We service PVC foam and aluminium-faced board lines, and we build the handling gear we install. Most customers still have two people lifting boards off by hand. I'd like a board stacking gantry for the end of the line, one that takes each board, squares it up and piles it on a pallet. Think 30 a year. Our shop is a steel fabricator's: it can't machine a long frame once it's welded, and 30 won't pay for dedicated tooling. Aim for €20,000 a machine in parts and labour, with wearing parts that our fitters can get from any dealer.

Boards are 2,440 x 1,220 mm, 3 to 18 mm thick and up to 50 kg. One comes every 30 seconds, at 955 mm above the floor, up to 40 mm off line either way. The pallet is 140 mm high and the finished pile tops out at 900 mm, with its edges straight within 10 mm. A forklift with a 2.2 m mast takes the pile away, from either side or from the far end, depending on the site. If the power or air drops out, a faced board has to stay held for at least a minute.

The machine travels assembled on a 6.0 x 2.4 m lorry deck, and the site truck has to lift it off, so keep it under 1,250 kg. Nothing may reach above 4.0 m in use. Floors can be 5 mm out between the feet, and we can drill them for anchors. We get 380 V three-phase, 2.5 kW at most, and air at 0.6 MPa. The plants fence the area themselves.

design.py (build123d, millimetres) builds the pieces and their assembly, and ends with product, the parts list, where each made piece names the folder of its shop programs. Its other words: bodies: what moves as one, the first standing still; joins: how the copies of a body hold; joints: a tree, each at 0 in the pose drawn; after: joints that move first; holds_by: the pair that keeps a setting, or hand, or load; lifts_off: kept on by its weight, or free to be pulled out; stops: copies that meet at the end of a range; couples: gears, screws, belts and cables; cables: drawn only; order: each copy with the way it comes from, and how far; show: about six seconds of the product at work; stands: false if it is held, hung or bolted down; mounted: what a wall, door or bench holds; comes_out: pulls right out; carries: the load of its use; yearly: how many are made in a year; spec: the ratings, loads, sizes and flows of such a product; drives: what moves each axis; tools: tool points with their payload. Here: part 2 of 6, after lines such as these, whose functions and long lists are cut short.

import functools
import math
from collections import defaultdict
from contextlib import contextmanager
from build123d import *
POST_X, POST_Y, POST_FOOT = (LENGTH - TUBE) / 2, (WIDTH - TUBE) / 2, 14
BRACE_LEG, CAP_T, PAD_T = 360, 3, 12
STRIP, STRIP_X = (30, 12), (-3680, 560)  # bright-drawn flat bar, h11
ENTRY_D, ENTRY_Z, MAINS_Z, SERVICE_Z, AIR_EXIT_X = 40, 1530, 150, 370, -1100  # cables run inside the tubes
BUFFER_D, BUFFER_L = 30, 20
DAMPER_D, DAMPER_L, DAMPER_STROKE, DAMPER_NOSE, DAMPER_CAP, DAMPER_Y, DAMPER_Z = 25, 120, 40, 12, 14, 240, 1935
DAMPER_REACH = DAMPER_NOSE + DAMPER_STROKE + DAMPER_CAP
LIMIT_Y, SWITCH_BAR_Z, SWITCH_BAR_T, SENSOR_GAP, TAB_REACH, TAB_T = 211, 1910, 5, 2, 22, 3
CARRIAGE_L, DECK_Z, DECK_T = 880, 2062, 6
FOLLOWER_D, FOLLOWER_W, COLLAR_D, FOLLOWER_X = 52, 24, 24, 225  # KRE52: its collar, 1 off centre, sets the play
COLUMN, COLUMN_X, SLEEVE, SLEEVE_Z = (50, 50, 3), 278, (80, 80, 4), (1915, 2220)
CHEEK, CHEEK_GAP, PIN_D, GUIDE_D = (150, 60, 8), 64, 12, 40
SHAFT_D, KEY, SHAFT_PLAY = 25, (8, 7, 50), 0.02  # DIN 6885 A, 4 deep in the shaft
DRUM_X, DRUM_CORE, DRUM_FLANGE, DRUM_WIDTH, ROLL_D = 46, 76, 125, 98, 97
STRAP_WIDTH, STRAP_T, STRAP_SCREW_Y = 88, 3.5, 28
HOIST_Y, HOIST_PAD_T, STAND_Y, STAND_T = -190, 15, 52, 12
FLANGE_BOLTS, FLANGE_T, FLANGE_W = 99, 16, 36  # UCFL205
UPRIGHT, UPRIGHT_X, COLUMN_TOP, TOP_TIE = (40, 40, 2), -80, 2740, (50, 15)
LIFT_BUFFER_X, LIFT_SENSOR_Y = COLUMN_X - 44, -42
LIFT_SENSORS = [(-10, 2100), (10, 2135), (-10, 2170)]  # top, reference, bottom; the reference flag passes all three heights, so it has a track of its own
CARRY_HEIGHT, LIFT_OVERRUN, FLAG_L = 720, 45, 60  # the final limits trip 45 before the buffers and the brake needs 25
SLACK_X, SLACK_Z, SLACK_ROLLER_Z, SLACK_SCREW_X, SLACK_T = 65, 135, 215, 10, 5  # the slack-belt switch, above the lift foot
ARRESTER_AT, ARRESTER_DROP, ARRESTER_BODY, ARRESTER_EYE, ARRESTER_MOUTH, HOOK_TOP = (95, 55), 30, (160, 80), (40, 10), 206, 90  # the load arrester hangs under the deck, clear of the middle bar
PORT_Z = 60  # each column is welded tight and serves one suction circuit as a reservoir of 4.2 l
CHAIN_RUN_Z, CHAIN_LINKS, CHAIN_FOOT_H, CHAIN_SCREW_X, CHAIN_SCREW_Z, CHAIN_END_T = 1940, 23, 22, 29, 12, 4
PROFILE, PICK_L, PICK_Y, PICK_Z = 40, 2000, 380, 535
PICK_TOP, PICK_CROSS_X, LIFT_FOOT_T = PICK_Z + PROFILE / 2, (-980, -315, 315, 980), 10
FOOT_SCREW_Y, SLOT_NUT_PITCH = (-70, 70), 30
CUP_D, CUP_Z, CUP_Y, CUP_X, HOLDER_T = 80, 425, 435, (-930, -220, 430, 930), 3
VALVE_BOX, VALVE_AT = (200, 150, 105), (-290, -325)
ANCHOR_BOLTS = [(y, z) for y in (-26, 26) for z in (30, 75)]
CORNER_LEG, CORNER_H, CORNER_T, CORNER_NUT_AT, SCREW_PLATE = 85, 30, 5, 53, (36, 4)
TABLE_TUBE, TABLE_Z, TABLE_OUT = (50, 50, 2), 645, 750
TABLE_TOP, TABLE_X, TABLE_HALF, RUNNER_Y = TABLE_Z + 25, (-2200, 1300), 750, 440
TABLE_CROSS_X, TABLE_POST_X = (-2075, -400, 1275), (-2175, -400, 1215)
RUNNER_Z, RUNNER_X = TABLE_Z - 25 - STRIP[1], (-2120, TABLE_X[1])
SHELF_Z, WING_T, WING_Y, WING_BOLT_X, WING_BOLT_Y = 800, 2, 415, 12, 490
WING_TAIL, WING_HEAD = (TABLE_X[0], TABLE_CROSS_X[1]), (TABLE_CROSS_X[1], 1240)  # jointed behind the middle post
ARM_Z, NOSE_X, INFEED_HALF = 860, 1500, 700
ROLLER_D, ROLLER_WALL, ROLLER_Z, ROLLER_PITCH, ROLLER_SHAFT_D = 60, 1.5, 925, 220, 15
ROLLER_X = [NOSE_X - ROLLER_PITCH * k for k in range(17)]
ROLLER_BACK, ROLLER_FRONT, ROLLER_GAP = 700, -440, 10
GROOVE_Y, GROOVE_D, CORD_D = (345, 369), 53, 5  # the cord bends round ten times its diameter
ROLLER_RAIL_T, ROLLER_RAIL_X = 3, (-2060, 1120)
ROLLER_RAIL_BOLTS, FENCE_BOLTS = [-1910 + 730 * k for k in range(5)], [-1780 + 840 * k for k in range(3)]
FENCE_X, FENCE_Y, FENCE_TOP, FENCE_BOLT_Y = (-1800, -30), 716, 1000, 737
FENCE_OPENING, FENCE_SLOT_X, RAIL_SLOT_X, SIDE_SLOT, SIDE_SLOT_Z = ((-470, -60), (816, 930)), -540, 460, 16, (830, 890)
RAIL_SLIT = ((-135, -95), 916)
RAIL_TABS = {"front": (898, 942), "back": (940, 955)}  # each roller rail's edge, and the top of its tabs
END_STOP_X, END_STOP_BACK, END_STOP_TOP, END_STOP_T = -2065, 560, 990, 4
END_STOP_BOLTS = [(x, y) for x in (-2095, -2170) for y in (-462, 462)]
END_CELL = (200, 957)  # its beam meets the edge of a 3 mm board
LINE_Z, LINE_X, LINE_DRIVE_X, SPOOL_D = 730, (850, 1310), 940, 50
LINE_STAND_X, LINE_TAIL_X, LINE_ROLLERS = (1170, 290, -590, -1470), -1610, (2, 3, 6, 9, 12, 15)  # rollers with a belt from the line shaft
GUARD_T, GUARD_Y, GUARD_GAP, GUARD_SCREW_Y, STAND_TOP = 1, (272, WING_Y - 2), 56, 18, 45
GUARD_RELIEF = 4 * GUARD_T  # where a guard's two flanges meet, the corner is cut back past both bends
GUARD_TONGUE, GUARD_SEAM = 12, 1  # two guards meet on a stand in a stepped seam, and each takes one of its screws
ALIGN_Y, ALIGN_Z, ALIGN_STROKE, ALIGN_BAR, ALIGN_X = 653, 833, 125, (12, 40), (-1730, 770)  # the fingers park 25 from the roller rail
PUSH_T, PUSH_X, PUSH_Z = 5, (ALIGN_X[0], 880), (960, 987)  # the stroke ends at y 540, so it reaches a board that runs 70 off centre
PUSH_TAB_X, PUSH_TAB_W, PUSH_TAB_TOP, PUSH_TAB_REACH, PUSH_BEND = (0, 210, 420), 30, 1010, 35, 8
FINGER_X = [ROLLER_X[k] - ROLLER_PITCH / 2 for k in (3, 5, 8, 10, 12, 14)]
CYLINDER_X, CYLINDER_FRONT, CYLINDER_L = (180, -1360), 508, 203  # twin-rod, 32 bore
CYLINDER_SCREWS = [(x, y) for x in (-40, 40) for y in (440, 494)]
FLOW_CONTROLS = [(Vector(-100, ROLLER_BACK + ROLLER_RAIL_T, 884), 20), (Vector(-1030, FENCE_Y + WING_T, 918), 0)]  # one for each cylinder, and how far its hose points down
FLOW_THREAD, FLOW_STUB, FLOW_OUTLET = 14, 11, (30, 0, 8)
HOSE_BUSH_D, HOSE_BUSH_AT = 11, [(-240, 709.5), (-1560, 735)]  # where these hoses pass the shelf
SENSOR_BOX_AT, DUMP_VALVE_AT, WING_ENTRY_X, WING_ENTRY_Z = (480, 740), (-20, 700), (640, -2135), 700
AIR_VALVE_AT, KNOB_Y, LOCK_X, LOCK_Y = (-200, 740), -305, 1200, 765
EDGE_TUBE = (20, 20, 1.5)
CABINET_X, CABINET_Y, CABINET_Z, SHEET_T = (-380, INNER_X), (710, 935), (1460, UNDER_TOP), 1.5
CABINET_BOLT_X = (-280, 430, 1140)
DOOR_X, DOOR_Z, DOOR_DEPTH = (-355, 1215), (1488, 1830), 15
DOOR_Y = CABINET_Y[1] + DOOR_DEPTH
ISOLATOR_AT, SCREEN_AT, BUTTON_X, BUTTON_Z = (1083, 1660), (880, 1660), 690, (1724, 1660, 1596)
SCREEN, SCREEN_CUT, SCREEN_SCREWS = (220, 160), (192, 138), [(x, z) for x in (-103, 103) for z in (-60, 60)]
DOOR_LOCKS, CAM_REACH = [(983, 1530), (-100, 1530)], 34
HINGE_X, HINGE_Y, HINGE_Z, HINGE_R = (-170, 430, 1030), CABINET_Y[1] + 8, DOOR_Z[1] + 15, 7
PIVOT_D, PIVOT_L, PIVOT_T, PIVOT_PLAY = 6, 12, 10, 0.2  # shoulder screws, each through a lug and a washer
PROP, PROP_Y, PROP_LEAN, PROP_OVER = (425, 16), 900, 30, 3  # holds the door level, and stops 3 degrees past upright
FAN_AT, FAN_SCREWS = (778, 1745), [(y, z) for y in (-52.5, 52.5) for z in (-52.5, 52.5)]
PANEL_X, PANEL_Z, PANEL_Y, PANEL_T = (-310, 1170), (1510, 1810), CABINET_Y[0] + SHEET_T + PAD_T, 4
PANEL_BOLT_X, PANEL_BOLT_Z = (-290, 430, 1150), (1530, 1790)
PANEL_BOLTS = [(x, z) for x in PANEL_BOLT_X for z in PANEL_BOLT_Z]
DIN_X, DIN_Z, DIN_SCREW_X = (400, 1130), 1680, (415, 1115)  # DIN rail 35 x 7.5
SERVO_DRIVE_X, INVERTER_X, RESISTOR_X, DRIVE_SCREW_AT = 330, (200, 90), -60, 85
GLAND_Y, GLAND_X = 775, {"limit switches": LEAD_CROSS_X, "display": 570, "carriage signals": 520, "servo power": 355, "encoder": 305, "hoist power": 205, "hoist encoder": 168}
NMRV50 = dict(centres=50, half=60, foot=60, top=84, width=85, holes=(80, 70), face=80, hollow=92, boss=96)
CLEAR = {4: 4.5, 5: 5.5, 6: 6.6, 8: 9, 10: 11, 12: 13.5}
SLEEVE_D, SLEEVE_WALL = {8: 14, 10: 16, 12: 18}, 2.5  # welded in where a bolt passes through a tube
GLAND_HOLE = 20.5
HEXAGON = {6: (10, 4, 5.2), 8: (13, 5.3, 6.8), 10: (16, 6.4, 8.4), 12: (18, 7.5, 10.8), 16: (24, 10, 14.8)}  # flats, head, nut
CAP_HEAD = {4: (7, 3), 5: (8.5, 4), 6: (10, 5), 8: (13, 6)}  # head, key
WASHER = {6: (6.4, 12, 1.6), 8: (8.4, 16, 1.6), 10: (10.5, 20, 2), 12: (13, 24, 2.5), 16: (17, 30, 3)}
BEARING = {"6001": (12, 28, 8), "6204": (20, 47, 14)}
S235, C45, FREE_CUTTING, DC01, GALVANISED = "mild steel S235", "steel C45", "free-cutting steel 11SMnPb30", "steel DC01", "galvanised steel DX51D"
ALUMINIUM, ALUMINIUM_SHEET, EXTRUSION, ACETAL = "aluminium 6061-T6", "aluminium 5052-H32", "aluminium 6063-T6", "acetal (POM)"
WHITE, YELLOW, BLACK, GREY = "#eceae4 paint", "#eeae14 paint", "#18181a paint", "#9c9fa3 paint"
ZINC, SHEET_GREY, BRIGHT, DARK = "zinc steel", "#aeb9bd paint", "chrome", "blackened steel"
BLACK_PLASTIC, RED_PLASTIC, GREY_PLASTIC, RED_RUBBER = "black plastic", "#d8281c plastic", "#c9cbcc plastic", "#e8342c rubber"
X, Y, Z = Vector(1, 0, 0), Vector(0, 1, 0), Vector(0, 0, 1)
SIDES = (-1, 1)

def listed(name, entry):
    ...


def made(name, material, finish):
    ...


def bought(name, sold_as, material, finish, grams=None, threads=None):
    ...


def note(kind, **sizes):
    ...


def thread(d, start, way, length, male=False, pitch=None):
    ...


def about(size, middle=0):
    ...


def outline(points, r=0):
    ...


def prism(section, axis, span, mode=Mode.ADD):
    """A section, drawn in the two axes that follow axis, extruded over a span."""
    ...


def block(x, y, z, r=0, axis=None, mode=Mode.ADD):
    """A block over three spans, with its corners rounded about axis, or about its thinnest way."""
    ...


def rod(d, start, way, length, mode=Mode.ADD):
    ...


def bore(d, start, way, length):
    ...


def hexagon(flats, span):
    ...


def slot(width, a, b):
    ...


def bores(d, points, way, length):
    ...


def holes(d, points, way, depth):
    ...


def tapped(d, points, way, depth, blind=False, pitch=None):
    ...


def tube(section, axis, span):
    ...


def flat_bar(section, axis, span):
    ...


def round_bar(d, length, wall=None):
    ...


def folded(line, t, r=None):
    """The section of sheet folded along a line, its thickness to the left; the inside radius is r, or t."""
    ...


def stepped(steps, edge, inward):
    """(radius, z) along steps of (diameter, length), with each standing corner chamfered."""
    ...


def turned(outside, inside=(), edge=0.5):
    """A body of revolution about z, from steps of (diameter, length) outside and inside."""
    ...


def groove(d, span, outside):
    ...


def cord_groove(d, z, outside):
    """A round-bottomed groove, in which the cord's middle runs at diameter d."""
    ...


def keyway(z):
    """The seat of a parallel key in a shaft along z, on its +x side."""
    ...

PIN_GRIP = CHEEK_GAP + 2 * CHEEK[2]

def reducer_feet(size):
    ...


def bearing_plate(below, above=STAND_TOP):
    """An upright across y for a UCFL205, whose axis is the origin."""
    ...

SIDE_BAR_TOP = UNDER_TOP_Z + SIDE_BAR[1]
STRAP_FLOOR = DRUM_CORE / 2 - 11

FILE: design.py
@made("Drum", C45, DARK)
def make_drum():
    middle = DRUM_WIDTH / 2
    with BuildPart() as part:
        turned([(DRUM_FLANGE, DRUM_WIDTH)], [(SHAFT_D, DRUM_WIDTH)])
        groove(DRUM_CORE, about(STRAP_WIDTH + 2, middle), DRUM_FLANGE)
        block((0, SHAFT_D / 2 + 3.3), about(KEY[0]), (0, DRUM_WIDTH), mode=Mode.SUBTRACT)
        note("keyway", w=KEY[0], to=SHAFT_D / 2 + 3.3)
        tapped(8, [(DRUM_CORE / 2, 0, middle)], -X, DRUM_CORE / 2 - SHAFT_D / 2)
        prism(slot(24, (0, middle - 31), (0, middle + 31)), "X", (-DRUM_CORE / 2, -STRAP_FLOOR), Mode.SUBTRACT)  # takes the belt's end
        note("pocket", width=24, ends=[middle - 31, middle + 31], floor=-STRAP_FLOOR)
        tapped(6, [(-STRAP_FLOOR, 0, middle + side * STRAP_SCREW_Y) for side in SIDES], X, 9, blind=True)
    return part.part


@made("Drum clamp", S235, ZINC)
def make_drum_clamp():
    with BuildPart() as part:
        block(about(76), about(14), (0, 3), 5)
        holes(CLEAR[6], [(side * STRAP_SCREW_Y, 0, 3) for side in SIDES], -Z, 3)
    return part.part


@made("Switch plate", S235, YELLOW)
def make_switch_plate():
    with BuildPart() as part:
        block(about(50), (-5, 0), (0, LIFT_SENSORS[-1][1] - DECK_Z + 20), 2)
        tapped(12, [(x, 0, z - DECK_Z) for x, z in LIFT_SENSORS], -Y, 5, pitch=1)
    return part.part


# ---------------------------------------------------------------- columns and suction frame
COLUMN_FOOT = PICK_TOP + LIFT_FOOT_T
FOOT_SCREWS = [(x, y + side * SLOT_NUT_PITCH / 2) for x in PICK_CROSS_X[1:3] for y in FOOT_SCREW_Y for side in SIDES]
PROBE_AT = (120, 0)


@made("Column", S235, BLACK)
def make_column():
    with BuildPart() as part:
        tube(COLUMN, "Z", (0, COLUMN_TOP - COLUMN_FOOT))
        tapped(10, [(0, -COLUMN[1] / 2, PORT_Z)], Y, COLUMN[2], pitch=1)
    return part.part


@made("Chain upright", S235, YELLOW)
def make_chain_upright():
    with BuildPart() as part:
        tube(UPRIGHT, "Z", (0, COLUMN_TOP - COLUMN_FOOT))
    return part.part


def plug(section):
    block(about(section[0]), about(section[1]), (0, PAD_T), 2 * section[2])
    tapped(10, [(0, 0, PAD_T)], -Z, PAD_T)


@made("Column plug", S235, BLACK)
def make_column_plug():  # its bolt is set in thread sealant
    with BuildPart() as part:
        plug(COLUMN)
    return part.part


@made("Upright plug", S235, YELLOW)
def make_upright_plug():
    with BuildPart() as part:
        plug(UPRIGHT)
    return part.part


@made("Top tie", S235, BLACK)
def make_top_tie():
    top = TOP_TIE[1] / 2
    with BuildPart() as part:
        flat_bar(TOP_TIE, "X", about(2 * COLUMN_X + COLUMN[0] + 6))
        holes(CLEAR[10], [(x, 0, top) for x in (-COLUMN_X, UPRIGHT_X, COLUMN_X)], -Z, TOP_TIE[1])
        tapped(8, [(side * LIFT_BUFFER_X, 0, top) for side in SIDES], -Z, TOP_TIE[1])
    return part.part


@made("Buffer lug", S235, BLACK)
def make_buffer_lug():
    with BuildPart() as part:
        block((-18, COLUMN_X - COLUMN[0] / 2 - LIFT_BUFFER_X), about(36), (-PAD_T, 0), 2)
        tapped(8, [(0, 0, 0)], -Z, PAD_T)
    return part.part


@made("Switch flag", S235, YELLOW)
def make_switch_flag():
    with BuildPart() as part:
        block(about(12), (-5, 0), about(FLAG_L), 2)
    return part.part


@made("Chain pad", S235, YELLOW)
def make_chain_pad():  # takes the lift chain's moving end
    with BuildPart() as part:
        block(about(30), (0, 5), about(50), 2)
        tapped(5, [(0, 5, side * CHAIN_SCREW_Z) for side in SIDES], -Y, 5)
    return part.part


@made("Lift foot", S235, GREY)
def make_lift_foot():
    with BuildPart() as part:
        block(about(2 * PICK_CROSS_X[2] + PROFILE), about(204), (0, LIFT_FOOT_T), 6)
        for x in ((-235, -120), (150, 235)):
            block(x, about(130), (0, LIFT_FOOT_T), 15, mode=Mode.SUBTRACT)
        holes(CLEAR[8], [(x, y, LIFT_FOOT_T) for x, y in FOOT_SCREWS], -Z, LIFT_FOOT_T)
        tapped(12, [(*PROBE_AT, LIFT_FOOT_T)], -Z, LIFT_FOOT_T, pitch=1)
        tapped(12, [(*ARRESTER_AT, LIFT_FOOT_T)], -Z, LIFT_FOOT_T)
    return part.part


@made("Belt anchor", S235, GREY)
def make_belt_anchor():
    with BuildPart() as part:
        block((-10, 0), about(100), (0, 95), 2)
        tapped(8, [(0, y, z) for y, z in ANCHOR_BOLTS], -X, 10)
    return part.part


@made("Anchor clamp", S235, ZINC)
def make_anchor_clamp():
    with BuildPart() as part:
        block((0, 8), about(100), (14, 91), 5)
        holes(CLEAR[8], [(8, y, z) for y, z in ANCHOR_BOLTS], -X, 8)
    return part.part


@made("Slack bracket", S235, GREY)
def make_slack_bracket():
    with BuildPart() as part:
        block(about(40), (-SLACK_T, 0), (0, SLACK_Z + 30), 2)
        holes(CLEAR[4], [(side * SLACK_SCREW_X, 0, SLACK_Z) for side in SIDES], -Y, SLACK_T)
    return part.part


SLOT_LIP, SLOT_MOUTH, SLOT_FLOOR = 4.3, 8.2, 12


def slotted_profile(length):
    """40 x 40 profile along x, with an 8 mm T-slot in each face and a core hole for M8."""
    a, m = PROFILE / 2, SLOT_MOUTH / 2
    side = [(-a + 1.5, -a), (-m, -a), (-m, -a + SLOT_LIP), (-10, -a + SLOT_LIP), (-10, -a + 7), (-5, -a + SLOT_FLOOR)]
    side += [(-u, v) for u, v in side[::-1]]
    points = [turn for k in range(4) for u, v in side for turn in [((u, v), (-v, u), (-u, -v), (v, -u))[k]]]
    prism(outline(points), "X", about(length))
    bore(6.8, (-length / 2, 0, 0), X, length)
    note("stock", axis="X", span=about(length), section={"type": "polygon", "outline": points, "core": 6.8})


@made("Long profile", EXTRUSION, "aluminium")
def make_long_profile():
    with BuildPart() as part:
        slotted_profile(PICK_L)
        holes(CLEAR[8], [(x, PROFILE / 2, 0) for x in PICK_CROSS_X], -Y, PROFILE)
    return part.part


@made("Cross profile", EXTRUSION, "aluminium")
def make_cross_profile():
    length = 2 * PICK_Y - PROFILE
    with BuildPart() as part:
        slotted_profile(length)
        for side in SIDES:
            tapped(8, [(side * length / 2, 0, 0)], -side * X, 24, blind=True)
    return part.part


@made("Screw plate", S235, ZINC)
def make_screw_plate():  # bridges the slot under a joint's screw
    side, t = SCREW_PLATE
    with BuildPart() as part:
        block(about(side), about(side), (0, t), 4)
        holes(CLEAR[8], [(0, 0, t)], -Z, t)
    return part.part


@made("Corner angle", S235, ZINC)
def make_corner_angle():  # in each of the four joints that carry the board
    along = about(SLOT_NUT_PITCH, CORNER_NUT_AT)
    with BuildPart() as part:
        prism(folded([(0, CORNER_LEG), (0, 0), (CORNER_LEG, 0)], CORNER_T), "Z", about(CORNER_H))
        holes(CLEAR[8], [(x, 0, 0) for x in along], Y, CORNER_T)
        holes(CLEAR[8], [(0, y, 0) for y in along], X, CORNER_T)
    return part.part


HOLDER_Z = PICK_Z - 32


@made("Cup holder", S235, ZINC)
def make_cup_holder():
    reach = CUP_Y - PICK_Y - PROFILE / 2
    with BuildPart() as part:
        prism(folded([(0, 16), (0, HOLDER_Z - PICK_Z), (reach + 18, HOLDER_Z - PICK_Z)], HOLDER_T), "X", about(56))
        holes(CLEAR[8], [(side * SLOT_NUT_PITCH / 2, 0, 0) for side in SIDES], Y, HOLDER_T)
        holes(16.5, [(0, reach, HOLDER_Z - PICK_Z)], Z, HOLDER_T)
    return part.part


VALVE_T = 4
VALVE_SCREWS = [(60 + side * SLOT_NUT_PITCH / 2, -PICK_Y - VALVE_AT[1]) for side in SIDES]
VALVE_SCREWS += [(PICK_CROSS_X[1] - VALVE_AT[0], 35 + side * SLOT_NUT_PITCH / 2) for side in SIDES]
EJECTOR_AT = [(45, 10), (45, 45)]  # one for the four outer cups, one for the four inner ones
VACUUM_SCREWS = [(x + side * 30, y) for x, y in EJECTOR_AT for side in SIDES]
COVER_SCREWS = [(x, side * (VALVE_BOX[1] / 2 + 14)) for x in (-70, 10) for side in SIDES]


@made("Valve plate", S235, ZINC)
def make_valve_plate():
    with BuildPart() as part:
        block(about(VALVE_BOX[0]), about(VALVE_BOX[1] + 48), (0, VALVE_T), 5)
        holes(CLEAR[8], [(x, y, VALVE_T) for x, y in VALVE_SCREWS], -Z, VALVE_T)
        holes(CLEAR[4], [(x, y, VALVE_T) for x, y in VACUUM_SCREWS], -Z, VALVE_T)
        tapped(4, [(x, y, VALVE_T) for x, y in COVER_SCREWS], -Z, VALVE_T)
    return part.part


@made("Valve cover", DC01, "#dcdce0 paint")
def make_valve_cover():
    a, height = VALVE_BOX[1] / 2, VALVE_BOX[2]
    with BuildPart() as part:
        prism(folded([(-a - 22, 0), (-a + SHEET_T, 0), (-a + SHEET_T, height), (a - SHEET_T, height), (a - SHEET_T, 0), (a + 22, 0)], SHEET_T), "X", about(VALVE_BOX[0]))
        holes(CLEAR[4], [(x, y, SHEET_T) for x, y in COVER_SCREWS], -Z, SHEET_T)
    return part.part


# ---------------------------------------------------------------- table
SIDE_Y = TABLE_HALF - TABLE_TUBE[0] / 2
INNER_L = TABLE_CROSS_X[1] - TABLE_CROSS_X[0] - TABLE_TUBE[0]
ARM_X = (TABLE_CROSS_X[2] - 25, NOSE_X - 25)
BRACKET_BOLT_Z, BRACKET_T, TUBE_CAP_T, MOTOR_PLATE_T = (ARM_Z - 12, ARM_Z + 12), 4, 2, 10


@made("Table side", S235, WHITE)
def make_table_side():
    with BuildPart() as part:
        tube(TABLE_TUBE, "X", TABLE_X)
        holes(8.5, [(LOCK_X - out, 25, 0) for out in (0, TABLE_OUT)], -Y, TABLE_TUBE[2])  # for the lock screw's point
    return part.part


@made("Table flag", S235, WHITE)
def make_table_flag():
    with BuildPart() as part:
        block(about(12), (0, 6), about(30), 2)
    return part.part


@made("Table cross", S235, WHITE)
def make_table_cross():
    with BuildPart() as part:
        tube(TABLE_TUBE, "Y", about(2 * (TABLE_HALF - TABLE_TUBE[0])))
        holes(SLEEVE_D[8], [(a * WING_BOLT_X, b * WING_BOLT_Y, 25) for a in SIDES for b in SIDES], -Z, TABLE_TUBE[1])
    return part.part


@made("Table end", S235, WHITE)
def make_table_end():
    with BuildPart() as part:
        tube(TABLE_TUBE, "Y", about(2 * (TABLE_HALF - TABLE_TUBE[0])))
        holes(SLEEVE_D[8], [(0, KNOB_Y, 25)], -Z, TABLE_TUBE[1])
    return part.part


@made("Table stringer", S235, WHITE)
def make_table_stringer():
    with BuildPart() as part:
        tube(TABLE_TUBE, "X", about(INNER_L))
    return part.part


@made("Runner", S235, "steel")
def make_runner():
    with BuildPart() as part:
        flat_bar(STRIP, "X", RUNNER_X)
    return part.part


@made("Runner stop", S235, "steel")
def make_runner_stop():
    with BuildPart() as part:
        block(about(20), about(PIN_GRIP), (-PAD_T, 0), 2)
    return part.part


@made("Table post", S235, WHITE)
def make_table_post():
    with BuildPart() as part:
        tube(TABLE_TUBE, "Z", (0, SHELF_Z - WING_T - TABLE_TOP))
    return part.part


def edge_tube(span):
    """Between two posts, under the front shelf's free edge."""
    with BuildPart() as part:
        tube(EDGE_TUBE, "X", (span[0] + TABLE_TUBE[0] / 2, span[1] - TABLE_TUBE[0] / 2))
    return part.part


@made("Tail edge tube", S235, WHITE)
def make_tail_edge_tube():
    return edge_tube(TABLE_POST_X[:2])


@made("Head edge tube", S235, WHITE)
def make_head_edge_tube():
    return edge_tube(TABLE_POST_X[1:])


@made("Infeed post", S235, WHITE)
def make_infeed_post():
    with BuildPart() as part:
        tube(TABLE_TUBE, "Z", (0, ARM_Z - 25 - TABLE_TOP))
    return part.part


@made("Inner arm", S235, WHITE)
def make_inner_arm():
    with BuildPart() as part:
        tube(TABLE_TUBE, "X", ARM_X)
    return part.part


@made("Outer arm", S235, WHITE)
def make_outer_arm():
    with BuildPart() as part:
        tube(TABLE_TUBE, "X", ARM_X)
        holes(SLEEVE_D[8], [(ROLLER_X[1], 25, z - ARM_Z) for z in BRACKET_BOLT_Z], -Y, TABLE_TUBE[0])
    return part.part


@made("Nose tube", S235, WHITE)
def make_nose_tube():
    with BuildPart() as part:
        tube(TABLE_TUBE, "Y", about(2 * (INFEED_HALF - PAD_T)))
    return part.part


@made("Nose cap", S235, WHITE)
def make_nose_cap():
    with BuildPart() as part:
        block(about(TABLE_TUBE[0]), about(PAD_T), about(TABLE_TUBE[1]), 4)
        tapped(8, [(0, PAD_T / 2, z - ARM_Z) for z in BRACKET_BOLT_Z], -Y, PAD_T)
    return part.part


@made("Tube cap", S235, WHITE)
def make_tube_cap():
    with BuildPart() as part:
        block(about(TABLE_TUBE[0]), about(TABLE_TUBE[1]), (0, TUBE_CAP_T), 4)
    return part.part


WING_LUG_X = 1190


@made("Wing lug", S235, WHITE)
def make_wing_lug():
    with BuildPart() as part:
        block(about(40), (RUNNER_Y + 25 - WING_BOLT_Y, 18), (-8, 0), 2)
        holes(CLEAR[8], [(0, 0, 0)], -Z, 8)
    return part.part


@made("Motor plate", S235, WHITE)
def make_motor_plate():
    with BuildPart() as part:
        block((-55, TABLE_CROSS_X[2] - 25 - LINE_DRIVE_X), about(2 * (RUNNER_Y - 25 - GROOVE_Y[0])), (-MOTOR_PLATE_T, 0), 3)
        holes(CLEAR[8], [(x, y, 0) for y, x in reducer_feet(NMRV50)], -Z, MOTOR_PLATE_T)
    return part.part


@made("Stand pad", S235, WHITE)
def make_stand_pad():
    with BuildPart() as part:
        block(about(40, STAND_T / 2), about(2 * (RUNNER_Y - 25 - GROOVE_Y[0])), (-MOTOR_PLATE_T, 0), 3)
    return part.part


@made("Line stand", S235, WHITE)
def make_line_stand():
    with BuildPart() as part:
        bearing_plate(LINE_Z - TABLE_TOP)
        tapped(5, [(side * GUARD_SCREW_Y, STAND_T / 2, STAND_TOP) for side in SIDES], -Z, 10, blind=True)
    return part.part


@made("Line shaft", C45, "steel")
def make_line_shaft():
    with BuildPart() as part:
        turned([(SHAFT_D - SHAFT_PLAY, LINE_X[1] - LINE_X[0])], edge=1)
        keyway(LINE_DRIVE_X - LINE_X[0])
    return part.part


@made("Tail shaft", C45, "steel")
def make_tail_shaft():  # bright-drawn bar, h9 as sold
    with BuildPart() as part:
        round_bar(SHAFT_D, LINE_X[0] - LINE_TAIL_X)
    return part.part


GUARD_TOP, GUARD_JOINT_X = LINE_Z + STAND_TOP + GUARD_T, LINE_STAND_X[2] + STAND_T / 2
GUARD_SCREWS = [(x + STAND_T / 2, GROOVE_Y[0] + side * GUARD_SCREW_Y, GUARD_TOP) for x in LINE_STAND_X for side in SIDES]
LINE_BELT_X = [ROLLER_X[k - 1] for k in LINE_ROLLERS]


def shaft_guard(start, end, closed=True):
    """A hood over the shaft; the wing's web closes its back, and the belts rise through slots."""
    way, (front, back), foot, top = 1 if end > start else -1, GUARD_Y, TABLE_TOP + 3, (GUARD_TOP - GUARD_T, GUARD_TOP)
    low, high = sorted((start, end))
    prism(folded([(back, GUARD_TOP), (front, GUARD_TOP), (front, foot)], GUARD_T), "X", sorted((start, end - way * GUARD_RELIEF * closed)))
    if closed:
        prism(folded([(GUARD_TOP, start), (GUARD_TOP, end), (foot, end)][::way], GUARD_T), "Y", (front + GUARD_RELIEF, back))
    for x in LINE_BELT_X:
        if low < x < high:
            block(about(26, x), about(68, GROOVE_Y[0]), top, 8, mode=Mode.SUBTRACT)
    holes(CLEAR[5], [at for at in GUARD_SCREWS if low < at[0] < high and at[0] != GUARD_JOINT_X], -Z, GUARD_T)


def guard_tongue(side):
    """Keeps one side of a guard's end, with that side's screw."""
    edge = GROOVE_Y[0] + side * GUARD_SEAM / 2
    block(about(2 * (GUARD_TONGUE + GUARD_SEAM), GUARD_JOINT_X), (edge, edge - side * 100), (TABLE_TOP, GUARD_TOP), mode=Mode.SUBTRACT)
    holes(CLEAR[5], [(GUARD_JOINT_X, GROOVE_Y[0] + side * GUARD_SCREW_Y, GUARD_TOP)], -Z, GUARD_T)


@made("Nose guard", GALVANISED, SHEET_GREY)
def make_nose_guard():
    with BuildPart() as part:
        shaft_guard(LINE_DRIVE_X + GUARD_GAP, LINE_X[1] + 8)
    return part.part


@made("Middle guard", GALVANISED, SHEET_GREY)
def make_middle_guard():
    with BuildPart() as part:
        shaft_guard(LINE_DRIVE_X - GUARD_GAP, GUARD_JOINT_X - GUARD_TONGUE, closed=False)
        guard_tongue(-1)
        block(about(50, WING_ENTRY_X[0]), about(4 * GUARD_T, GUARD_Y[0]), (TABLE_TOP - 20, WING_ENTRY_Z + 16), 8, mode=Mode.SUBTRACT)  # cables pass under the shaft
    return part.part


@made("Tail guard", GALVANISED, SHEET_GREY)
def make_tail_guard():
    with BuildPart() as part:
        shaft_guard(GUARD_JOINT_X + GUARD_TONGUE, LINE_TAIL_X - 8)
        guard_tongue(1)
    return part.part


SPOOL_L, SPOOL_OD, SPOOL_GROOVE, SPOOL_SCREW = 36, 58, 12, 28


@made("Spool", ALUMINIUM, "black aluminium")
def make_spool():
    with BuildPart() as part:
        turned([(SPOOL_OD, SPOOL_L)], [(SHAFT_D, SPOOL_L)])
        cord_groove(SPOOL_D, SPOOL_GROOVE, SPOOL_OD)
        tapped(6, [(SPOOL_OD / 2, 0, SPOOL_SCREW)], -X, SPOOL_OD / 2 - 8)
    return part.part


FRONT_RAIL_BOLT_Y, BACK_RAIL_BOLT_Y = ROLLER_FRONT - 26, ROLLER_BACK - 24
HOSE_HOLES = [(x + 130, 470) for x in CYLINDER_X]


WING_BOLTS = [x + side * WING_BOLT_X for x in TABLE_CROSS_X[:2] for side in SIDES]


def wing(side, span):
    """A channel that opens outward: it stands on the ladder, and its top is the shelf for the roller rail."""
    line = [(side * TABLE_HALF, SHELF_Z), (side * WING_Y, SHELF_Z), (side * WING_Y, TABLE_TOP), (side * (WING_BOLT_Y + 18), TABLE_TOP)]
    shelf = [(x, BACK_RAIL_BOLT_Y if side > 0 else FRONT_RAIL_BOLT_Y) for x in ROLLER_RAIL_BOLTS] + [at for at in END_STOP_BOLTS if at[1] * side > 0]
    drilled = [(CLEAR[8], [(x, side * WING_BOLT_Y, TABLE_TOP) for x in (*WING_BOLTS, WING_LUG_X)], Z), (CLEAR[8], [(x, y, SHELF_Z) for x, y in shelf], -Z)]
    if side > 0:  # fence, cylinders, hoses and cables, valves and sensor box
        drilled += [(CLEAR[8], [(x, FENCE_BOLT_Y, SHELF_Z) for x in FENCE_BOLTS], -Z),
                    (CLEAR[6], [(x + u, y, SHELF_Z) for x in CYLINDER_X for u, y in CYLINDER_SCREWS], -Z),
                    (ENTRY_D, [(x, y, SHELF_Z) for x, y in HOSE_HOLES], -Z),
                    (HOSE_BUSH_D, [(x, y, SHELF_Z) for x, y in HOSE_BUSH_AT], -Z),
                    (ENTRY_D, [(x, WING_Y, WING_ENTRY_Z) for x in WING_ENTRY_X], Y),
                    (CLEAR[4], [(x + u, WING_Y, z) for x, z in (AIR_VALVE_AT, DUMP_VALVE_AT, SENSOR_BOX_AT) for u in (-20, 20)], Y)]
    with BuildPart() as part:
        prism(folded(line[::side], WING_T), "X", span)
        for d, points, way in drilled:
            if within := [point for point in points if span[0] < point[0] < span[1]]:
                holes(d, within, way, WING_T)
    return part.part


@made("Front tail wing", GALVANISED, SHEET_GREY)
def make_front_tail_wing():
    return wing(-1, WING_TAIL)


@made("Front head wing", GALVANISED, SHEET_GREY)
def make_front_head_wing():
    return wing(-1, WING_HEAD)


@made("Back tail wing", GALVANISED, SHEET_GREY)
def make_back_tail_wing():
    return wing(1, WING_TAIL)


@made("Back head wing", GALVANISED, SHEET_GREY)
def make_back_head_wing():
    return wing(1, WING_HEAD)


def notch(y, floor):
    with BuildPart(mode=Mode.PRIVATE) as part:
        block((20 - ROLLER_PITCH, -20), y, (floor, ROLLER_Z + ROLLER_D), 6)
    return part.part


def roller_rail(line, y, edge, bolt_y):
    """An angle along x whose upright, over the span y, is cut back to a tab for each roller."""
    prism(folded(line, ROLLER_RAIL_T), "X", ROLLER_RAIL_X)
    with Locations(*[(x, 0, 0) for x in ROLLER_X[2:-1]]):
        add(notch(y, edge), mode=Mode.SUBTRACT)
    holes(CLEAR[8], [(x, y[0], ROLLER_Z) for x in ROLLER_X[2:]], Y, ROLLER_RAIL_T)
    holes(CLEAR[8], [(x, bolt_y, SHELF_Z) for x in ROLLER_RAIL_BOLTS], Z, ROLLER_RAIL_T)


@made("Front roller rail", GALVANISED, SHEET_GREY)
def make_front_roller_rail():
    y, (edge, top) = ROLLER_FRONT, RAIL_TABS["front"]
    with BuildPart() as part:
        roller_rail([(y - 42, SHELF_Z), (y, SHELF_Z), (y, top)], (y - ROLLER_RAIL_T, y), edge, FRONT_RAIL_BOLT_Y)
    return part.part


@made("Back roller rail", GALVANISED, SHEET_GREY)
def make_back_roller_rail():
    y, (edge, top), (slit_x, slit_z), hose = ROLLER_BACK + ROLLER_RAIL_T, RAIL_TABS["back"], RAIL_SLIT, FLOW_CONTROLS[1][0]
    web = (ROLLER_BACK, y)
    with BuildPart() as part:
        roller_rail([(y - 43, SHELF_Z), (y, SHELF_Z), (y, top)], web, edge, BACK_RAIL_BOLT_Y)
        prism(slot(SIDE_SLOT, *[(z, RAIL_SLOT_X) for z in SIDE_SLOT_Z]), "Y", web, Mode.SUBTRACT)
        prism(slot(SIDE_SLOT, *[(slit_z, x) for x in slit_x]), "Y", web, Mode.SUBTRACT)
        holes(FLOW_THREAD + 0.5, [FLOW_CONTROLS[0][0]], -Y, ROLLER_RAIL_T)
        holes(HOSE_BUSH_D, [(hose.X, y, hose.Z)], -Y, ROLLER_RAIL_T)
    return part.part


@made("Side fence", GALVANISED, SHEET_GREY)
def make_side_fence():
    web, foot = (FENCE_Y, FENCE_Y + WING_T), (SHELF_Z, SHELF_Z + WING_T)
    with BuildPart() as part:
        prism(folded([(FENCE_Y + 20, FENCE_TOP), (FENCE_Y, FENCE_TOP), (FENCE_Y, SHELF_Z), (TABLE_HALF + 2, SHELF_Z)], WING_T), "X", FENCE_X)
        for x in FENCE_BOLTS:
            prism(slot(CLEAR[8], (x, FENCE_BOLT_Y - 3), (x, FENCE_BOLT_Y + 3)), "Z", foot, Mode.SUBTRACT)
        block(FENCE_OPENING[0], web, FENCE_OPENING[1], 6, mode=Mode.SUBTRACT)  # the first flow control is set through it
        prism(slot(SIDE_SLOT, *[(z, FENCE_SLOT_X) for z in SIDE_SLOT_Z]), "Y", web, Mode.SUBTRACT)
        holes(FLOW_THREAD + 0.5, [FLOW_CONTROLS[1][0]], -Y, WING_T)
        holes(HOSE_BUSH_D + 5, [(*HOSE_BUSH_AT[1], SHELF_Z)], Z, WING_T)
    return part.part


@made("End stop", S235, SHEET_GREY)
def make_end_stop():
    x, t = END_STOP_X, END_STOP_T
    with BuildPart() as part:
        prism(folded([(END_STOP_TOP, x - 28), (END_STOP_TOP, x), (SHELF_Z, x), (SHELF_Z, x - 122)], t), "Y", (ROLLER_FRONT - 42, END_STOP_BACK))
        block((x - 150, x - 32), about(680), (SHELF_Z, SHELF_Z + t), 12, mode=Mode.SUBTRACT)  # clears the columns when the table is rolled in
        block((x - t, x), about(680), (SHELF_Z + 32, ROLLER_Z), 12, mode=Mode.SUBTRACT)
        holes(CLEAR[8], [(u, v, SHELF_Z) for u, v in END_STOP_BOLTS], Z, t)
        tapped(12, [(x, *END_CELL)], -X, t, pitch=1)
    return part.part


@made("Roller bracket", S235, ZINC)
def make_roller_bracket():
    with BuildPart() as part:
        block(about(46), about(BRACKET_T), (ARM_Z - 27 - ROLLER_Z, 22), 8)
        holes(CLEAR[8], [(0, BRACKET_T / 2, z - ROLLER_Z) for z in (*BRACKET_BOLT_Z, ROLLER_Z)], -Y, BRACKET_T)
    return part.part


FINGER_T, FINGER_W, FINGER_NECK, FINGER_SCREW_X, ROD_SCREW_X = 10, 54, 30, 14, 36
RISER_T = ALIGN_Z - 21 - SHELF_Z


@made("Aligner bar", ALUMINIUM, "aluminium")
def make_aligner_bar():
    t = ALIGN_BAR[0]
    with BuildPart() as part:
        flat_bar(ALIGN_BAR, "X", ALIGN_X)
        holes(CLEAR[6], [(x + side * FINGER_SCREW_X, t / 2, 0) for x in FINGER_X for side in SIDES], -Y, t)
        holes(CLEAR[6], [(x + side * ROD_SCREW_X, t / 2, 0) for x in CYLINDER_X for side in SIDES], -Y, t)
    return part.part

@made("Finger", ALUMINIUM_SHEET, WHITE)
def make_finger():  # rises between two rollers to the strip, whose face it carries on downward for thin boards
    side = [(-18, FINGER_W / 2), (18, FINGER_W / 2), (PUSH_Z[0] - ALIGN_Z, FINGER_NECK / 2)]
    with BuildPart() as part:
        prism(outline([(z, -x) for z, x in side] + side[::-1], 2), "Y", (0, FINGER_T))
        tapped(6, [(x, FINGER_T, 0) for x in about(2 * FINGER_SCREW_X)], -Y, FINGER_T)
    return part.part


@made("Push strip", ALUMINIUM_SHEET, WHITE)
def make_push_strip():  # runs just above the rollers; its three tabs keep a warped edge from riding over it
    with BuildPart() as part:
        block(PUSH_X, (0, PUSH_T), PUSH_Z, 6)
        for x in PUSH_TAB_X:
            prism(folded([(-PUSH_TAB_REACH, PUSH_TAB_TOP - PUSH_T), (0, PUSH_TAB_TOP - PUSH_T), (0, PUSH_Z[0])], PUSH_T, PUSH_BEND), "X", about(PUSH_TAB_W, x))
    return part.part


@made("Cylinder riser", ALUMINIUM, "aluminium")
def make_cylinder_riser():
    with BuildPart() as part:
        block(about(108), (WING_Y + 6, CYLINDER_FRONT + 6), (0, RISER_T), 5)
        holes(CLEAR[6], [(x, y, RISER_T) for x, y in CYLINDER_SCREWS], -Z, RISER_T)
    return part.part


# ---------------------------------------------------------------- cabinet
CABINET_IN = (CABINET_X[0] + SHEET_T, CABINET_X[1] - SHEET_T)
CABINET_FRONT = CABINET_Y[1] - SHEET_T
CABINET_FLOOR, CABINET_CEILING, DOOR_BACK = CABINET_Z[0] + SHEET_T, CABINET_Z[1] - SHEET_T, DOOR_Y - SHEET_T
PANEL_FRONT, OPENING_TOP = PANEL_Y + PANEL_T, DOOR_Z[1] - 12
DRIVE_SCREWS = [(x, DIN_Z + side * DRIVE_SCREW_AT) for x in (SERVO_DRIVE_X, *INVERTER_X, RESISTOR_X) for side in SIDES]


@made("Cabinet shell", DC01, WHITE)
def make_cabinet_shell():
    (back, _), (low, high) = CABINET_Y, CABINET_Z
    with BuildPart() as part:
        prism(folded([(CABINET_FRONT, high), (back, high), (back, low), (CABINET_FRONT, low)], SHEET_T), "X", CABINET_IN)
        holes(CLEAR[10], [(x, POST_Y, high) for x in CABINET_BOLT_X], -Z, SHEET_T)
        holes(GLAND_HOLE, [(x, GLAND_Y, high) for x in GLAND_X.values()], -Z, SHEET_T)
    return part.part


def cabinet_end():
    block(about(SHEET_T), (CABINET_Y[0], CABINET_FRONT), CABINET_Z, 3)
    holes(112, [(SHEET_T / 2, *FAN_AT)], -X, SHEET_T)  # 120 mm fan
    holes(CLEAR[4], [(SHEET_T / 2, FAN_AT[0] + y, FAN_AT[1] + z) for y, z in FAN_SCREWS], -X, SHEET_T)
    for k in range(5):
        z = CABINET_Z[0] + 35 + 18 * k
        prism(slot(5, (FAN_AT[0] - 35, z), (FAN_AT[0] + 35, z)), "X", about(SHEET_T), Mode.SUBTRACT)


@made("Cabinet end", DC01, WHITE)
def make_cabinet_end():
    with BuildPart() as part:
        cabinet_end()
    return part.part


@made("Entry end", DC01, WHITE)
def make_entry_end():
    with BuildPart() as part:
        cabinet_end()
        holes(ENTRY_D, [(SHEET_T / 2, POST_Y, ENTRY_Z)], -X, SHEET_T)
    return part.part


@made("Cabinet front", DC01, WHITE)
def make_cabinet_front():
    with BuildPart() as part:
        block(CABINET_X, (0, SHEET_T), CABINET_Z, 2)
        block((DOOR_X[0] + 15, DOOR_X[1] - 15), (0, SHEET_T), (DOOR_Z[0] + 15, OPENING_TOP), 8, mode=Mode.SUBTRACT)
    return part.part


@made("Panel strip", S235, WHITE)
def make_panel_strip():
    with BuildPart() as part:
        flat_bar((25, PAD_T), "Z", PANEL_Z)
        tapped(6, [(0, PAD_T / 2, z) for z in PANEL_BOLT_Z], -Y, PAD_T)
    return part.part


ROOF_BAR = (10, 30)


@made("Roof bar", S235, WHITE)
def make_roof_bar():  # takes a hanging bolt's pull to the back and front walls
    with BuildPart() as part:
        flat_bar(ROOF_BAR, "Y", (CABINET_Y[0] + 3 * SHEET_T, CABINET_FRONT - 0.5))
        tapped(10, [(0, POST_Y, ROOF_BAR[0] / 2)], -Z, ROOF_BAR[0])
    return part.part


@made("Hinge lug", S235, WHITE)
def make_hinge_lug():
    with BuildPart() as part:
        rod(2 * HINGE_R, (0, 0, 0), -X, 8)
        block((-8, 0), (CABINET_Y[1] - HINGE_Y, 0), about(2 * HINGE_R), axis="X")
        tapped(5, [(0, 0, 0)], -X, 8)
    return part.part


@made("Door lug", S235, "#e9e7dc paint")
def make_door_lug():
    foot = DOOR_Z[1] - HINGE_Z
    with BuildPart() as part:
        rod(2 * HINGE_R, (0, 0, 0), X, PIVOT_T)
        prism(outline([(-HINGE_R, 0), (-HINGE_R, foot), (4, foot), (HINGE_R, 0)]), "X", (0, PIVOT_T))
        holes(PIVOT_D + 0.2, [(0, 0, 0)], X, PIVOT_T)
    return part.part


PROP_UP = Vector(0, math.sin(math.radians(PROP_LEAN)), math.cos(math.radians(PROP_LEAN)))
PROP_AXIS = PROP_UP.cross(X)
PROP_AT = Vector(HINGE_X[1], PROP_Y, CABINET_FLOOR + PAD_T + PROP_UP.Z * PROP[1] / 2 - PROP_UP.Y * PIVOT_PLAY)
PROP_STOP_AT, PROP_TILT = 24, math.radians(PROP_OVER)
PROP_STOP_X = PROP[1] / 2 / math.cos(PROP_TILT) + PROP_STOP_AT * math.tan(PROP_TILT)
PROP_TIP = PROP_AT + (PROP_UP * math.cos(PROP_TILT) + X * math.sin(PROP_TILT)) * PROP[0] - PROP_AXIS * (PIVOT_T / 2)


@made("Prop", S235, ZINC)
def make_prop():  # lies on the cabinet's floor, and swings up into the cup on the door
    length, width = PROP
    with BuildPart() as part:
        rod(width, (0, 0, 0), Z, PIVOT_T)
        prism(outline([(0, -width / 2), (length - 30, -width / 2), (length - 4, -4), (length - 4, 4), (length - 30, width / 2), (0, width / 2)]), "Z", (0, PIVOT_T))
        rod(8, (length - 4, 0, 0), Z, PIVOT_T)
        holes(PIVOT_D + 0.2, [(0, 0, 0)], Z, PIVOT_T)
    return part.part


@made("Prop lug", S235, WHITE)
def make_prop_lug():
    low, high, far, floor = PROP_UP * -9, PROP_UP * 9, PROP_UP * 9 + PROP_AXIS * 20, CABINET_FLOOR - PROP_AT.Z
    with BuildPart() as part:
        prism(outline([(low.Y, floor), (far.Y, floor), (far.Y, far.Z), (high.Y, high.Z), (low.Y, low.Z)]), "X", about(PAD_T))
        tapped(5, [(0, 0, 0)], PROP_AXIS, 11, blind=True)
    return part.part


@made("Prop rest", S235, WHITE)
def make_prop_rest():
    with BuildPart() as part:
        block(about(30), about(30), (0, PAD_T), 3)
    return part.part


@made("Prop stop", S235, WHITE)
def make_prop_stop():  # the raised prop leans on it, under its cup
    near, far, floor = PROP_UP * PROP_STOP_AT + PROP_AXIS * 4, PROP_UP * PROP_STOP_AT - PROP_AXIS * 14, CABINET_FLOOR - PROP_AT.Z
    with BuildPart() as part:
        prism(outline([(far.Y - 16, floor), (near.Y, floor), (near.Y, near.Z), (far.Y, far.Z)]), "X", (0, 8))
    return part.part


@made("Prop cup", S235, "#e9e7dc paint")
def make_prop_cup():  # a funnel
    floor, mouth, outside, height = 20, 46, 49, 15
    outer, inner = stepped([(outside, height)], 0.5, False), [(floor / 2 + 0.5, 0), (floor / 2, 0.5), (floor / 2, height - (mouth - floor) / 2), (mouth / 2, height)]
    with BuildPart() as part:
        revolve(Plane.XZ * outline(outer + inner[::-1]), Axis.Z)
        note("turned", outer=outer, inner=inner, edge=0.5)
    return part.part


@made("Door", DC01, "#e9e7dc paint")
def make_door():
    (x0, x1), (z0, z1), bend, face = DOOR_X, DOOR_Z, 2 * SHEET_T, (-SHEET_T, 0)
    with BuildPart() as part:
        prism(folded([(-DOOR_DEPTH, z0), (0, z0), (0, z1), (-DOOR_DEPTH, z1)], SHEET_T), "X", (x0 + bend, x1 - bend))
        prism(folded([(x1, -DOOR_DEPTH), (x1, 0), (x0, 0), (x0, -DOOR_DEPTH)], SHEET_T), "Z", (z0 + bend, z1 - bend))
        block(about(SCREEN_CUT[0], SCREEN_AT[0]), face, about(SCREEN_CUT[1], SCREEN_AT[1]), 2, mode=Mode.SUBTRACT)
        holes(CLEAR[4], [(SCREEN_AT[0] + x, 0, SCREEN_AT[1] + z) for x, z in SCREEN_SCREWS], -Y, SHEET_T)
        holes(22.5, [(x, 0, z) for x, z in (ISOLATOR_AT, *DOOR_LOCKS, *((BUTTON_X, z) for z in BUTTON_Z))], -Y, SHEET_T)  # 22 mm panel devices
    return part.part


@made("Mounting plate", ALUMINIUM, "aluminium")
def make_mounting_plate():
    with BuildPart() as part:
        block(PANEL_X, (0, PANEL_T), PANEL_Z, 5)
        holes(CLEAR[6], [(x, PANEL_T, z) for x, z in PANEL_BOLTS], -Y, PANEL_T)
        tapped(4, [(x, PANEL_T, z) for x, z in DRIVE_SCREWS + [(x, DIN_Z) for x in DIN_SCREW_X]], -Y, PANEL_T)
    return part.part


# ---------------------------------------------------------------- standard parts
def shank(d, length):
    revolve(Plane.XZ * outline([(0, 0), (d / 2, 0), (d / 2, 0.6 - length), (d / 2 - 0.6, -length), (0, -length)]), Axis.Z)


def hex_head(flats, height):
    extrude(*hexagon(flats, (0, height)))
    corner, edge = flats * 0.6, flats * 0.075
    revolve(Plane.XZ * outline([(0, 0), (flats / 2, 0), (corner, edge), (corner, height - edge), (flats / 2, height), (0, height)]), Axis.Z, mode=Mode.INTERSECT)


@functools.cache
def make_bolt(d, length):
    with BuildPart() as part:
        hex_head(*HEXAGON[d][:2])
        shank(d, length)
    return part.part


@functools.cache
def make_cap_screw(d, length):
    head, key = CAP_HEAD[d]
    with BuildPart() as part:
        rod(head, (0, 0, 0), Z, d)
        shank(d, length)
        extrude(*hexagon(key, (0.45 * d, d)), mode=Mode.SUBTRACT)
    return part.part


@functools.cache
def make_button_screw(d, length):
    head, height = {4: (7.6, 2.2), 6: (10.5, 3.3), 8: (14, 4.4)}[d]
    with BuildPart() as part:
        revolve(Plane.XZ * outline([(0, 0), (head / 2, 0), (head / 2, 0.15 * height), (0.45 * head, 0.4 * height), (0.2 * head, height), (0, height)]), Axis.Z)
        shank(d, length)
    return part.part


@functools.cache
def make_set_screw(d, length):
    with BuildPart() as part:
        shank(d, length)
        extrude(*hexagon(d / 2, (-d / 2, 0)), mode=Mode.SUBTRACT)
    return part.part


@functools.cache
def make_nut(d):
    with BuildPart() as part:
        hex_head(HEXAGON[d][0], HEXAGON[d][2])
        bore(d, (0, 0, 0), Z, HEXAGON[d][2])
    return part.part


@functools.cache
def make_washer(d):
    hole, outside, t = WASHER[d]
    with BuildPart() as part:
        rod(outside, (0, 0, 0), Z, t)
        bore(hole, (0, 0, 0), Z, t)
    return part.part


@listed("Pin clip", {"bought": "DIN6799 9"})
def make_pin_clip():
    with BuildPart() as part:
        rod(18.5, (0, 0, 0), Z, 1.1)
        bore(9, (0, 0, 0), Z, 1.1)
        block((0, 10), about(7.6), (0, 1.1), mode=Mode.SUBTRACT)
    return part.part


@bought("Key", "parallel key DIN 6885 A 8x7x50", C45, "steel")
def make_key():
    with BuildPart() as part:
        prism(slot(KEY[0], (0, (KEY[0] - KEY[2]) / 2), (0, (KEY[2] - KEY[0]) / 2)), "X", (SHAFT_D / 2 - 4, SHAFT_D / 2 - 4 + KEY[1]))
    return part.part


def bearing_ring(number, outer):
    hole, outside, width = BEARING[number]
    between = hole + 0.32 * (outside - hole)
    with BuildPart() as part:
        rod(outside if outer else between, (0, 0, 0), Z, width)
        bore(between + 0.4 if outer else hole, (0, 0, 0), Z, width)
    return part.part


@listed("Support bearing inner", {"bought": "BEARING 6001"})
def make_support_bearing_inner():
    return bearing_ring("6001", False)


@listed("Support bearing outer", {"bought": "BEARING 6001"})
def make_support_bearing_outer():
    return bearing_ring("6001", True)


@bought("Pin spacer", "spacer ring 12.2 x 16 x 1.8", S235, ZINC)
def make_pin_spacer():
    with BuildPart() as part:
        rod(16, (0, 0, 0), Z, 1.8)
        bore(PIN_D + 0.2, (0, 0, 0), Z, 1.8)
    return part.part


@listed("Wheel bearing inner", {"bought": "BEARING 6204"})
def make_wheel_bearing_inner():
    return bearing_ring("6204", False)


@listed("Wheel bearing outer", {"bought": "BEARING 6204"})
def make_wheel_bearing_outer():
    return bearing_ring("6204", True)


FLANGE_UNIT, INSERT_SCREW_Z = "flange bearing unit UCFL205, sealed", 31


@bought("Flange bearing", FLANGE_UNIT, "cast iron", BLACK, 480)
def make_flange_bearing():
    ear = FLANGE_BOLTS / 2
    with BuildPart() as part:
        with BuildSketch():
            Polygon((-ear - 6, -14), (-12, -32), (12, -32), (ear + 6, -14), (ear + 6, 14), (12, 32), (-12, 32), (-ear - 6, 14), align=None)
            with Locations((-ear, 0), (ear, 0)):
                Circle(15.5)
        extrude(amount=FLANGE_T)
        rod(68, (0, 0, 0), Z, 26)
        bore(34.1, (0, 0, 0), Z, 26)
        bore(40.1, (0, 0, 8.9), Z, 14.2)
        for side in SIDES:
            bore(16, (side * ear, 0, 0), Z, FLANGE_T)
    return part.part


@bought("Flange bearing ring", FLANGE_UNIT, "bearing steel 100Cr6", "steel", 110, [thread(6, (-17, 0, INSERT_SCREW_Z), X, 4.5)])
def make_flange_bearing_ring():
    with BuildPart() as part:
        rod(34, (0, 0, 2), Z, FLANGE_W - 2)
        rod(40, (0, 0, 9), Z, 14)
        bore(SHAFT_D, (0, 0, 0), Z, FLANGE_W)
        bore(6, (-17, 0, INSERT_SCREW_Z), X, 10)
    return part.part


@bought("Cam follower", "cam follower KRE52 PP, eccentric collar 24 x 18, stud M20x1.5", "bearing steel 100Cr6", "steel", 470, [thread(20, (-1, 0, -19.4), -Z, 21, True, 1.5)])
def make_cam_follower():
    with BuildPart() as part:
        rod(36, (-1, 0, 0), Z, FOLLOWER_W + 1.6)
        rod(FOLLOWER_D, (-1, 0, 0.8), Z, FOLLOWER_W)
        rod(COLLAR_D - 0.04, (0, 0, 0), -Z, 18)
        rod(20, (-1, 0, 0), -Z, 40.4)
        section, depth = hexagon(10, (FOLLOWER_W - 5.4, FOLLOWER_W + 1.6))
        extrude(Pos(-1, 0, 0) * section, depth, mode=Mode.SUBTRACT)
    return part.part


@bought("Follower nut", "prevailing-torque nut M20x1.5", S235, ZINC, 60, [thread(20, (0, 0, 0), Z, 18, pitch=1.5)])
def make_follower_nut():
    with BuildPart() as part:
        hex_head(30, 18)
        bore(20, (0, 0, 0), Z, 18)
    return part.part


@bought("Shoulder screw", "shoulder screw 6 x 12, thread M5", C45, DARK, 6, [thread(5, (0, 0, 0), -Z, 9.5, True)])
def make_shoulder_screw():
    with BuildPart() as part:
        shank(5, 9.5)
        rod(PIVOT_D - 0.03, (0, 0, 0), Z, PIVOT_L)
        rod(10, (0, 0, PIVOT_L), Z, 4.5)
        extrude(*hexagon(3, (PIVOT_L + 2, PIVOT_L + 4.5)), mode=Mode.SUBTRACT)
    return part.part


EARTH_STUD_L, EARTH_BOSS_D = 16, 20


@bought("Earth stud", "weld stud M6x16 with ring lug, toothed washer and nut", S235, ZINC, 9)
def make_earth_stud():
    with BuildPart() as part:
        rod(6, (0, 0, 0), Z, EARTH_STUD_L)
        rod(EARTH_BOSS_D, (0, 0, 0), Z, 3)
        extrude(*hexagon(10, (3, 8)))
    return part.part


@bought("Buffer", "rubber buffer 30 x 20, stud M8", "rubber", "black rubber", 30, [thread(8, (0, 0, 0), -Z, 10, True)])
def make_buffer():
    with BuildPart() as part:
        rod(BUFFER_D, (0, 0, 0), Z, BUFFER_L)
        fillet(part.edges().sort_by(Axis.Z)[-1], 3)
        shank(8, 10)
    return part.part


@bought("Load arrester", "load arrester for at least 114 kg, with 2 m of wire rope 5", "aluminium A380", YELLOW, 5000)
def make_load_arrester():  # hangs by its eye, and its rope leaves straight below
    (d, width), (eye, t) = ARRESTER_BODY, ARRESTER_EYE
    with BuildPart() as part:
        rod(d, (-width / 2, 0, -26 - d / 2), X, width)
        block(about(t), about(eye), (-40, 18), 10)
        rod(24, (0, 0, -ARRESTER_MOUTH), Z, 40)
        bore(CLEAR[12], (-t / 2, 0, 0), X, t)
    return part.part


@bought("Rope eye", "eye bolt DIN 580 M12, with a screw-lock hook for the load arrester's rope", S235, ZINC, 260, [thread(12, (0, 0, 0), -Z, 20, True)])
def make_rope_eye():
    with BuildPart() as part:
        shank(12, 20)
        rod(30, (0, 0, 0), Z, 8)
        rod(54, (-6, 0, 28), X, 12)
        bore(30, (-6, 0, 28), X, 12)
        rod(14, (0, 0, 50), Z, HOOK_TOP - 50)  # the hook, drawn plain
    return part.part


DAMPER = "hydraulic shock absorber M25x1.5, stroke 40, 120 J, self-compensating, with cap"
DAMPER_BACK = DAMPER_NOSE - DAMPER_L


@bought("Damper", DAMPER, C45, DARK, 340, [thread(DAMPER_D, (0, 0, 0), Z, DAMPER_BACK, True, 1.5)])
def make_damper():  # its front nut stands on z = 0
    with BuildPart() as part:
        hex_head(32, 8)
        rod(DAMPER_D, (0, 0, DAMPER_BACK), Z, DAMPER_L)
        bore(8.06, (0, 0, DAMPER_NOSE), -Z, 20)
        bore(16.06, (0, 0, DAMPER_NOSE - 20), -Z, DAMPER_STROKE + 10)
    return part.part


@bought("Damper rod", DAMPER, C45, BRIGHT, 50)
def make_damper_rod():
    with BuildPart() as part:
        rod(22, (0, 0, DAMPER_REACH), -Z, DAMPER_CAP)
        rod(8, (0, 0, DAMPER_REACH), -Z, DAMPER_REACH - DAMPER_NOSE + 20)
        rod(16, (0, 0, DAMPER_NOSE - 20), -Z, 10)
    return part.part


@bought("Damper nut", "lock nut M25x1.5", S235, DARK, 25, [thread(DAMPER_D, (0, 0, 0), Z, 8, pitch=1.5)])
def make_damper_nut():
    with BuildPart() as part:
        hex_head(32, 8)
        bore(DAMPER_D, (0, 0, 0), Z, 8)
    return part.part


def barrel_sensor(reach):
    """An M12 x 1 barrel with its lock nut on z = 0 and its face at -reach."""
    with BuildPart() as part:
        hex_head(17, 4)
        rod(12, (0, 0, -reach), Z, 50)
    return part.part


LIMIT_REACH, SHORT_REACH = SWITCH_BAR_Z + SWITCH_BAR_T - SIDE_BAR_TOP - SENSOR_GAP, 19
SAFETY_SWITCH = "inductive safety switch M12x1, 24 V, two self-testing outputs, 4 mm"


@bought("Limit switch", "inductive switch M12x1, 24 V PNP, 4 mm", "brass C360", "nickel", 30, [thread(12, (0, 0, 0), -Z, LIMIT_REACH, True, 1)])
def make_limit_switch():
    return barrel_sensor(LIMIT_REACH)


@bought("Final limit", SAFETY_SWITCH, "brass C360", "nickel", 30, [thread(12, (0, 0, 0), -Z, LIMIT_REACH, True, 1)])
def make_final_limit():
    return barrel_sensor(LIMIT_REACH)


@bought("Lift switch", "inductive switch M12x1, 24 V PNP, 4 mm, short", "brass C360", "nickel", 30, [thread(12, (0, 0, 0), -Z, SHORT_REACH, True, 1)])
def make_lift_switch():
    return barrel_sensor(SHORT_REACH)


@bought("Safety switch", SAFETY_SWITCH + ", short", "brass C360", "nickel", 30, [thread(12, (0, 0, 0), -Z, SHORT_REACH, True, 1)])
def make_safety_switch():
    return barrel_sensor(SHORT_REACH)


@bought("Slack switch", "position switch with roller lever, 24 V, two contacts", "PA6-GF30 V0", BLACK_PLASTIC, 110,
        [thread(4, (side * SLACK_SCREW_X, 0, SLACK_Z), Y, 9) for side in SIDES])
def make_slack_switch():  # its sprung lever stands as the taut belt holds it, and falls through a slack one
    hub, roller = (SLACK_Z + 40, 0), (SLACK_ROLLER_Z, STRAP_T / 2 + 9 - SLACK_X)
    with BuildPart() as part:
        block(about(30), (0, 28), about(60, SLACK_Z), 3, "Y")
        block(about(20), (4, 28), about(24, hub[0]), 3, "Y")
        prism(slot(10, hub, roller), "Y", (28, 32))
        rod(18, (roller[1], 32, roller[0]), Y, 8)
        bores(4, [(side * SLACK_SCREW_X, 0, SLACK_Z) for side in SIDES], Y, 9)
    return part.part


@bought("Photocell", "laser diffuse photocell M12x1, 24 V PNP, 200 mm", "brass C360", "nickel", 30, [thread(12, (0, 0, 0), -Z, 3, True, 1)])
def make_photocell():
    return barrel_sensor(3)


@bought("Pile probe", "laser distance sensor M12x1, 24 V, analogue, 50 to 1500 mm", "brass C360", "nickel", 30, [thread(12, (0, 0, 0), -Z, 25, True, 1)])
def make_pile_probe():
    return barrel_sensor(25)


# ---------------------------------------------------------------- motors and reducers
# A reducer's output runs along y through its origin, the worm along x above it, and the motor sits on its -x end.
WORM_START = 8


def flange_screws(motor):
    at = motor["circle"] / 2 * math.sin(math.radians(45))
    return [(a * at, b * at) for a in SIDES for b in SIDES]


def foot_holes(size, on_end):
    return [(Vector(size["half"], v, u), -X) if on_end else (Vector(u, v, -size["foot"]), Z) for u, v in reducer_feet(size)]


def worm_and_wheel(size):
    worm = 0.56 * size["centres"]
    return worm, 2 * size["centres"] - worm - 1
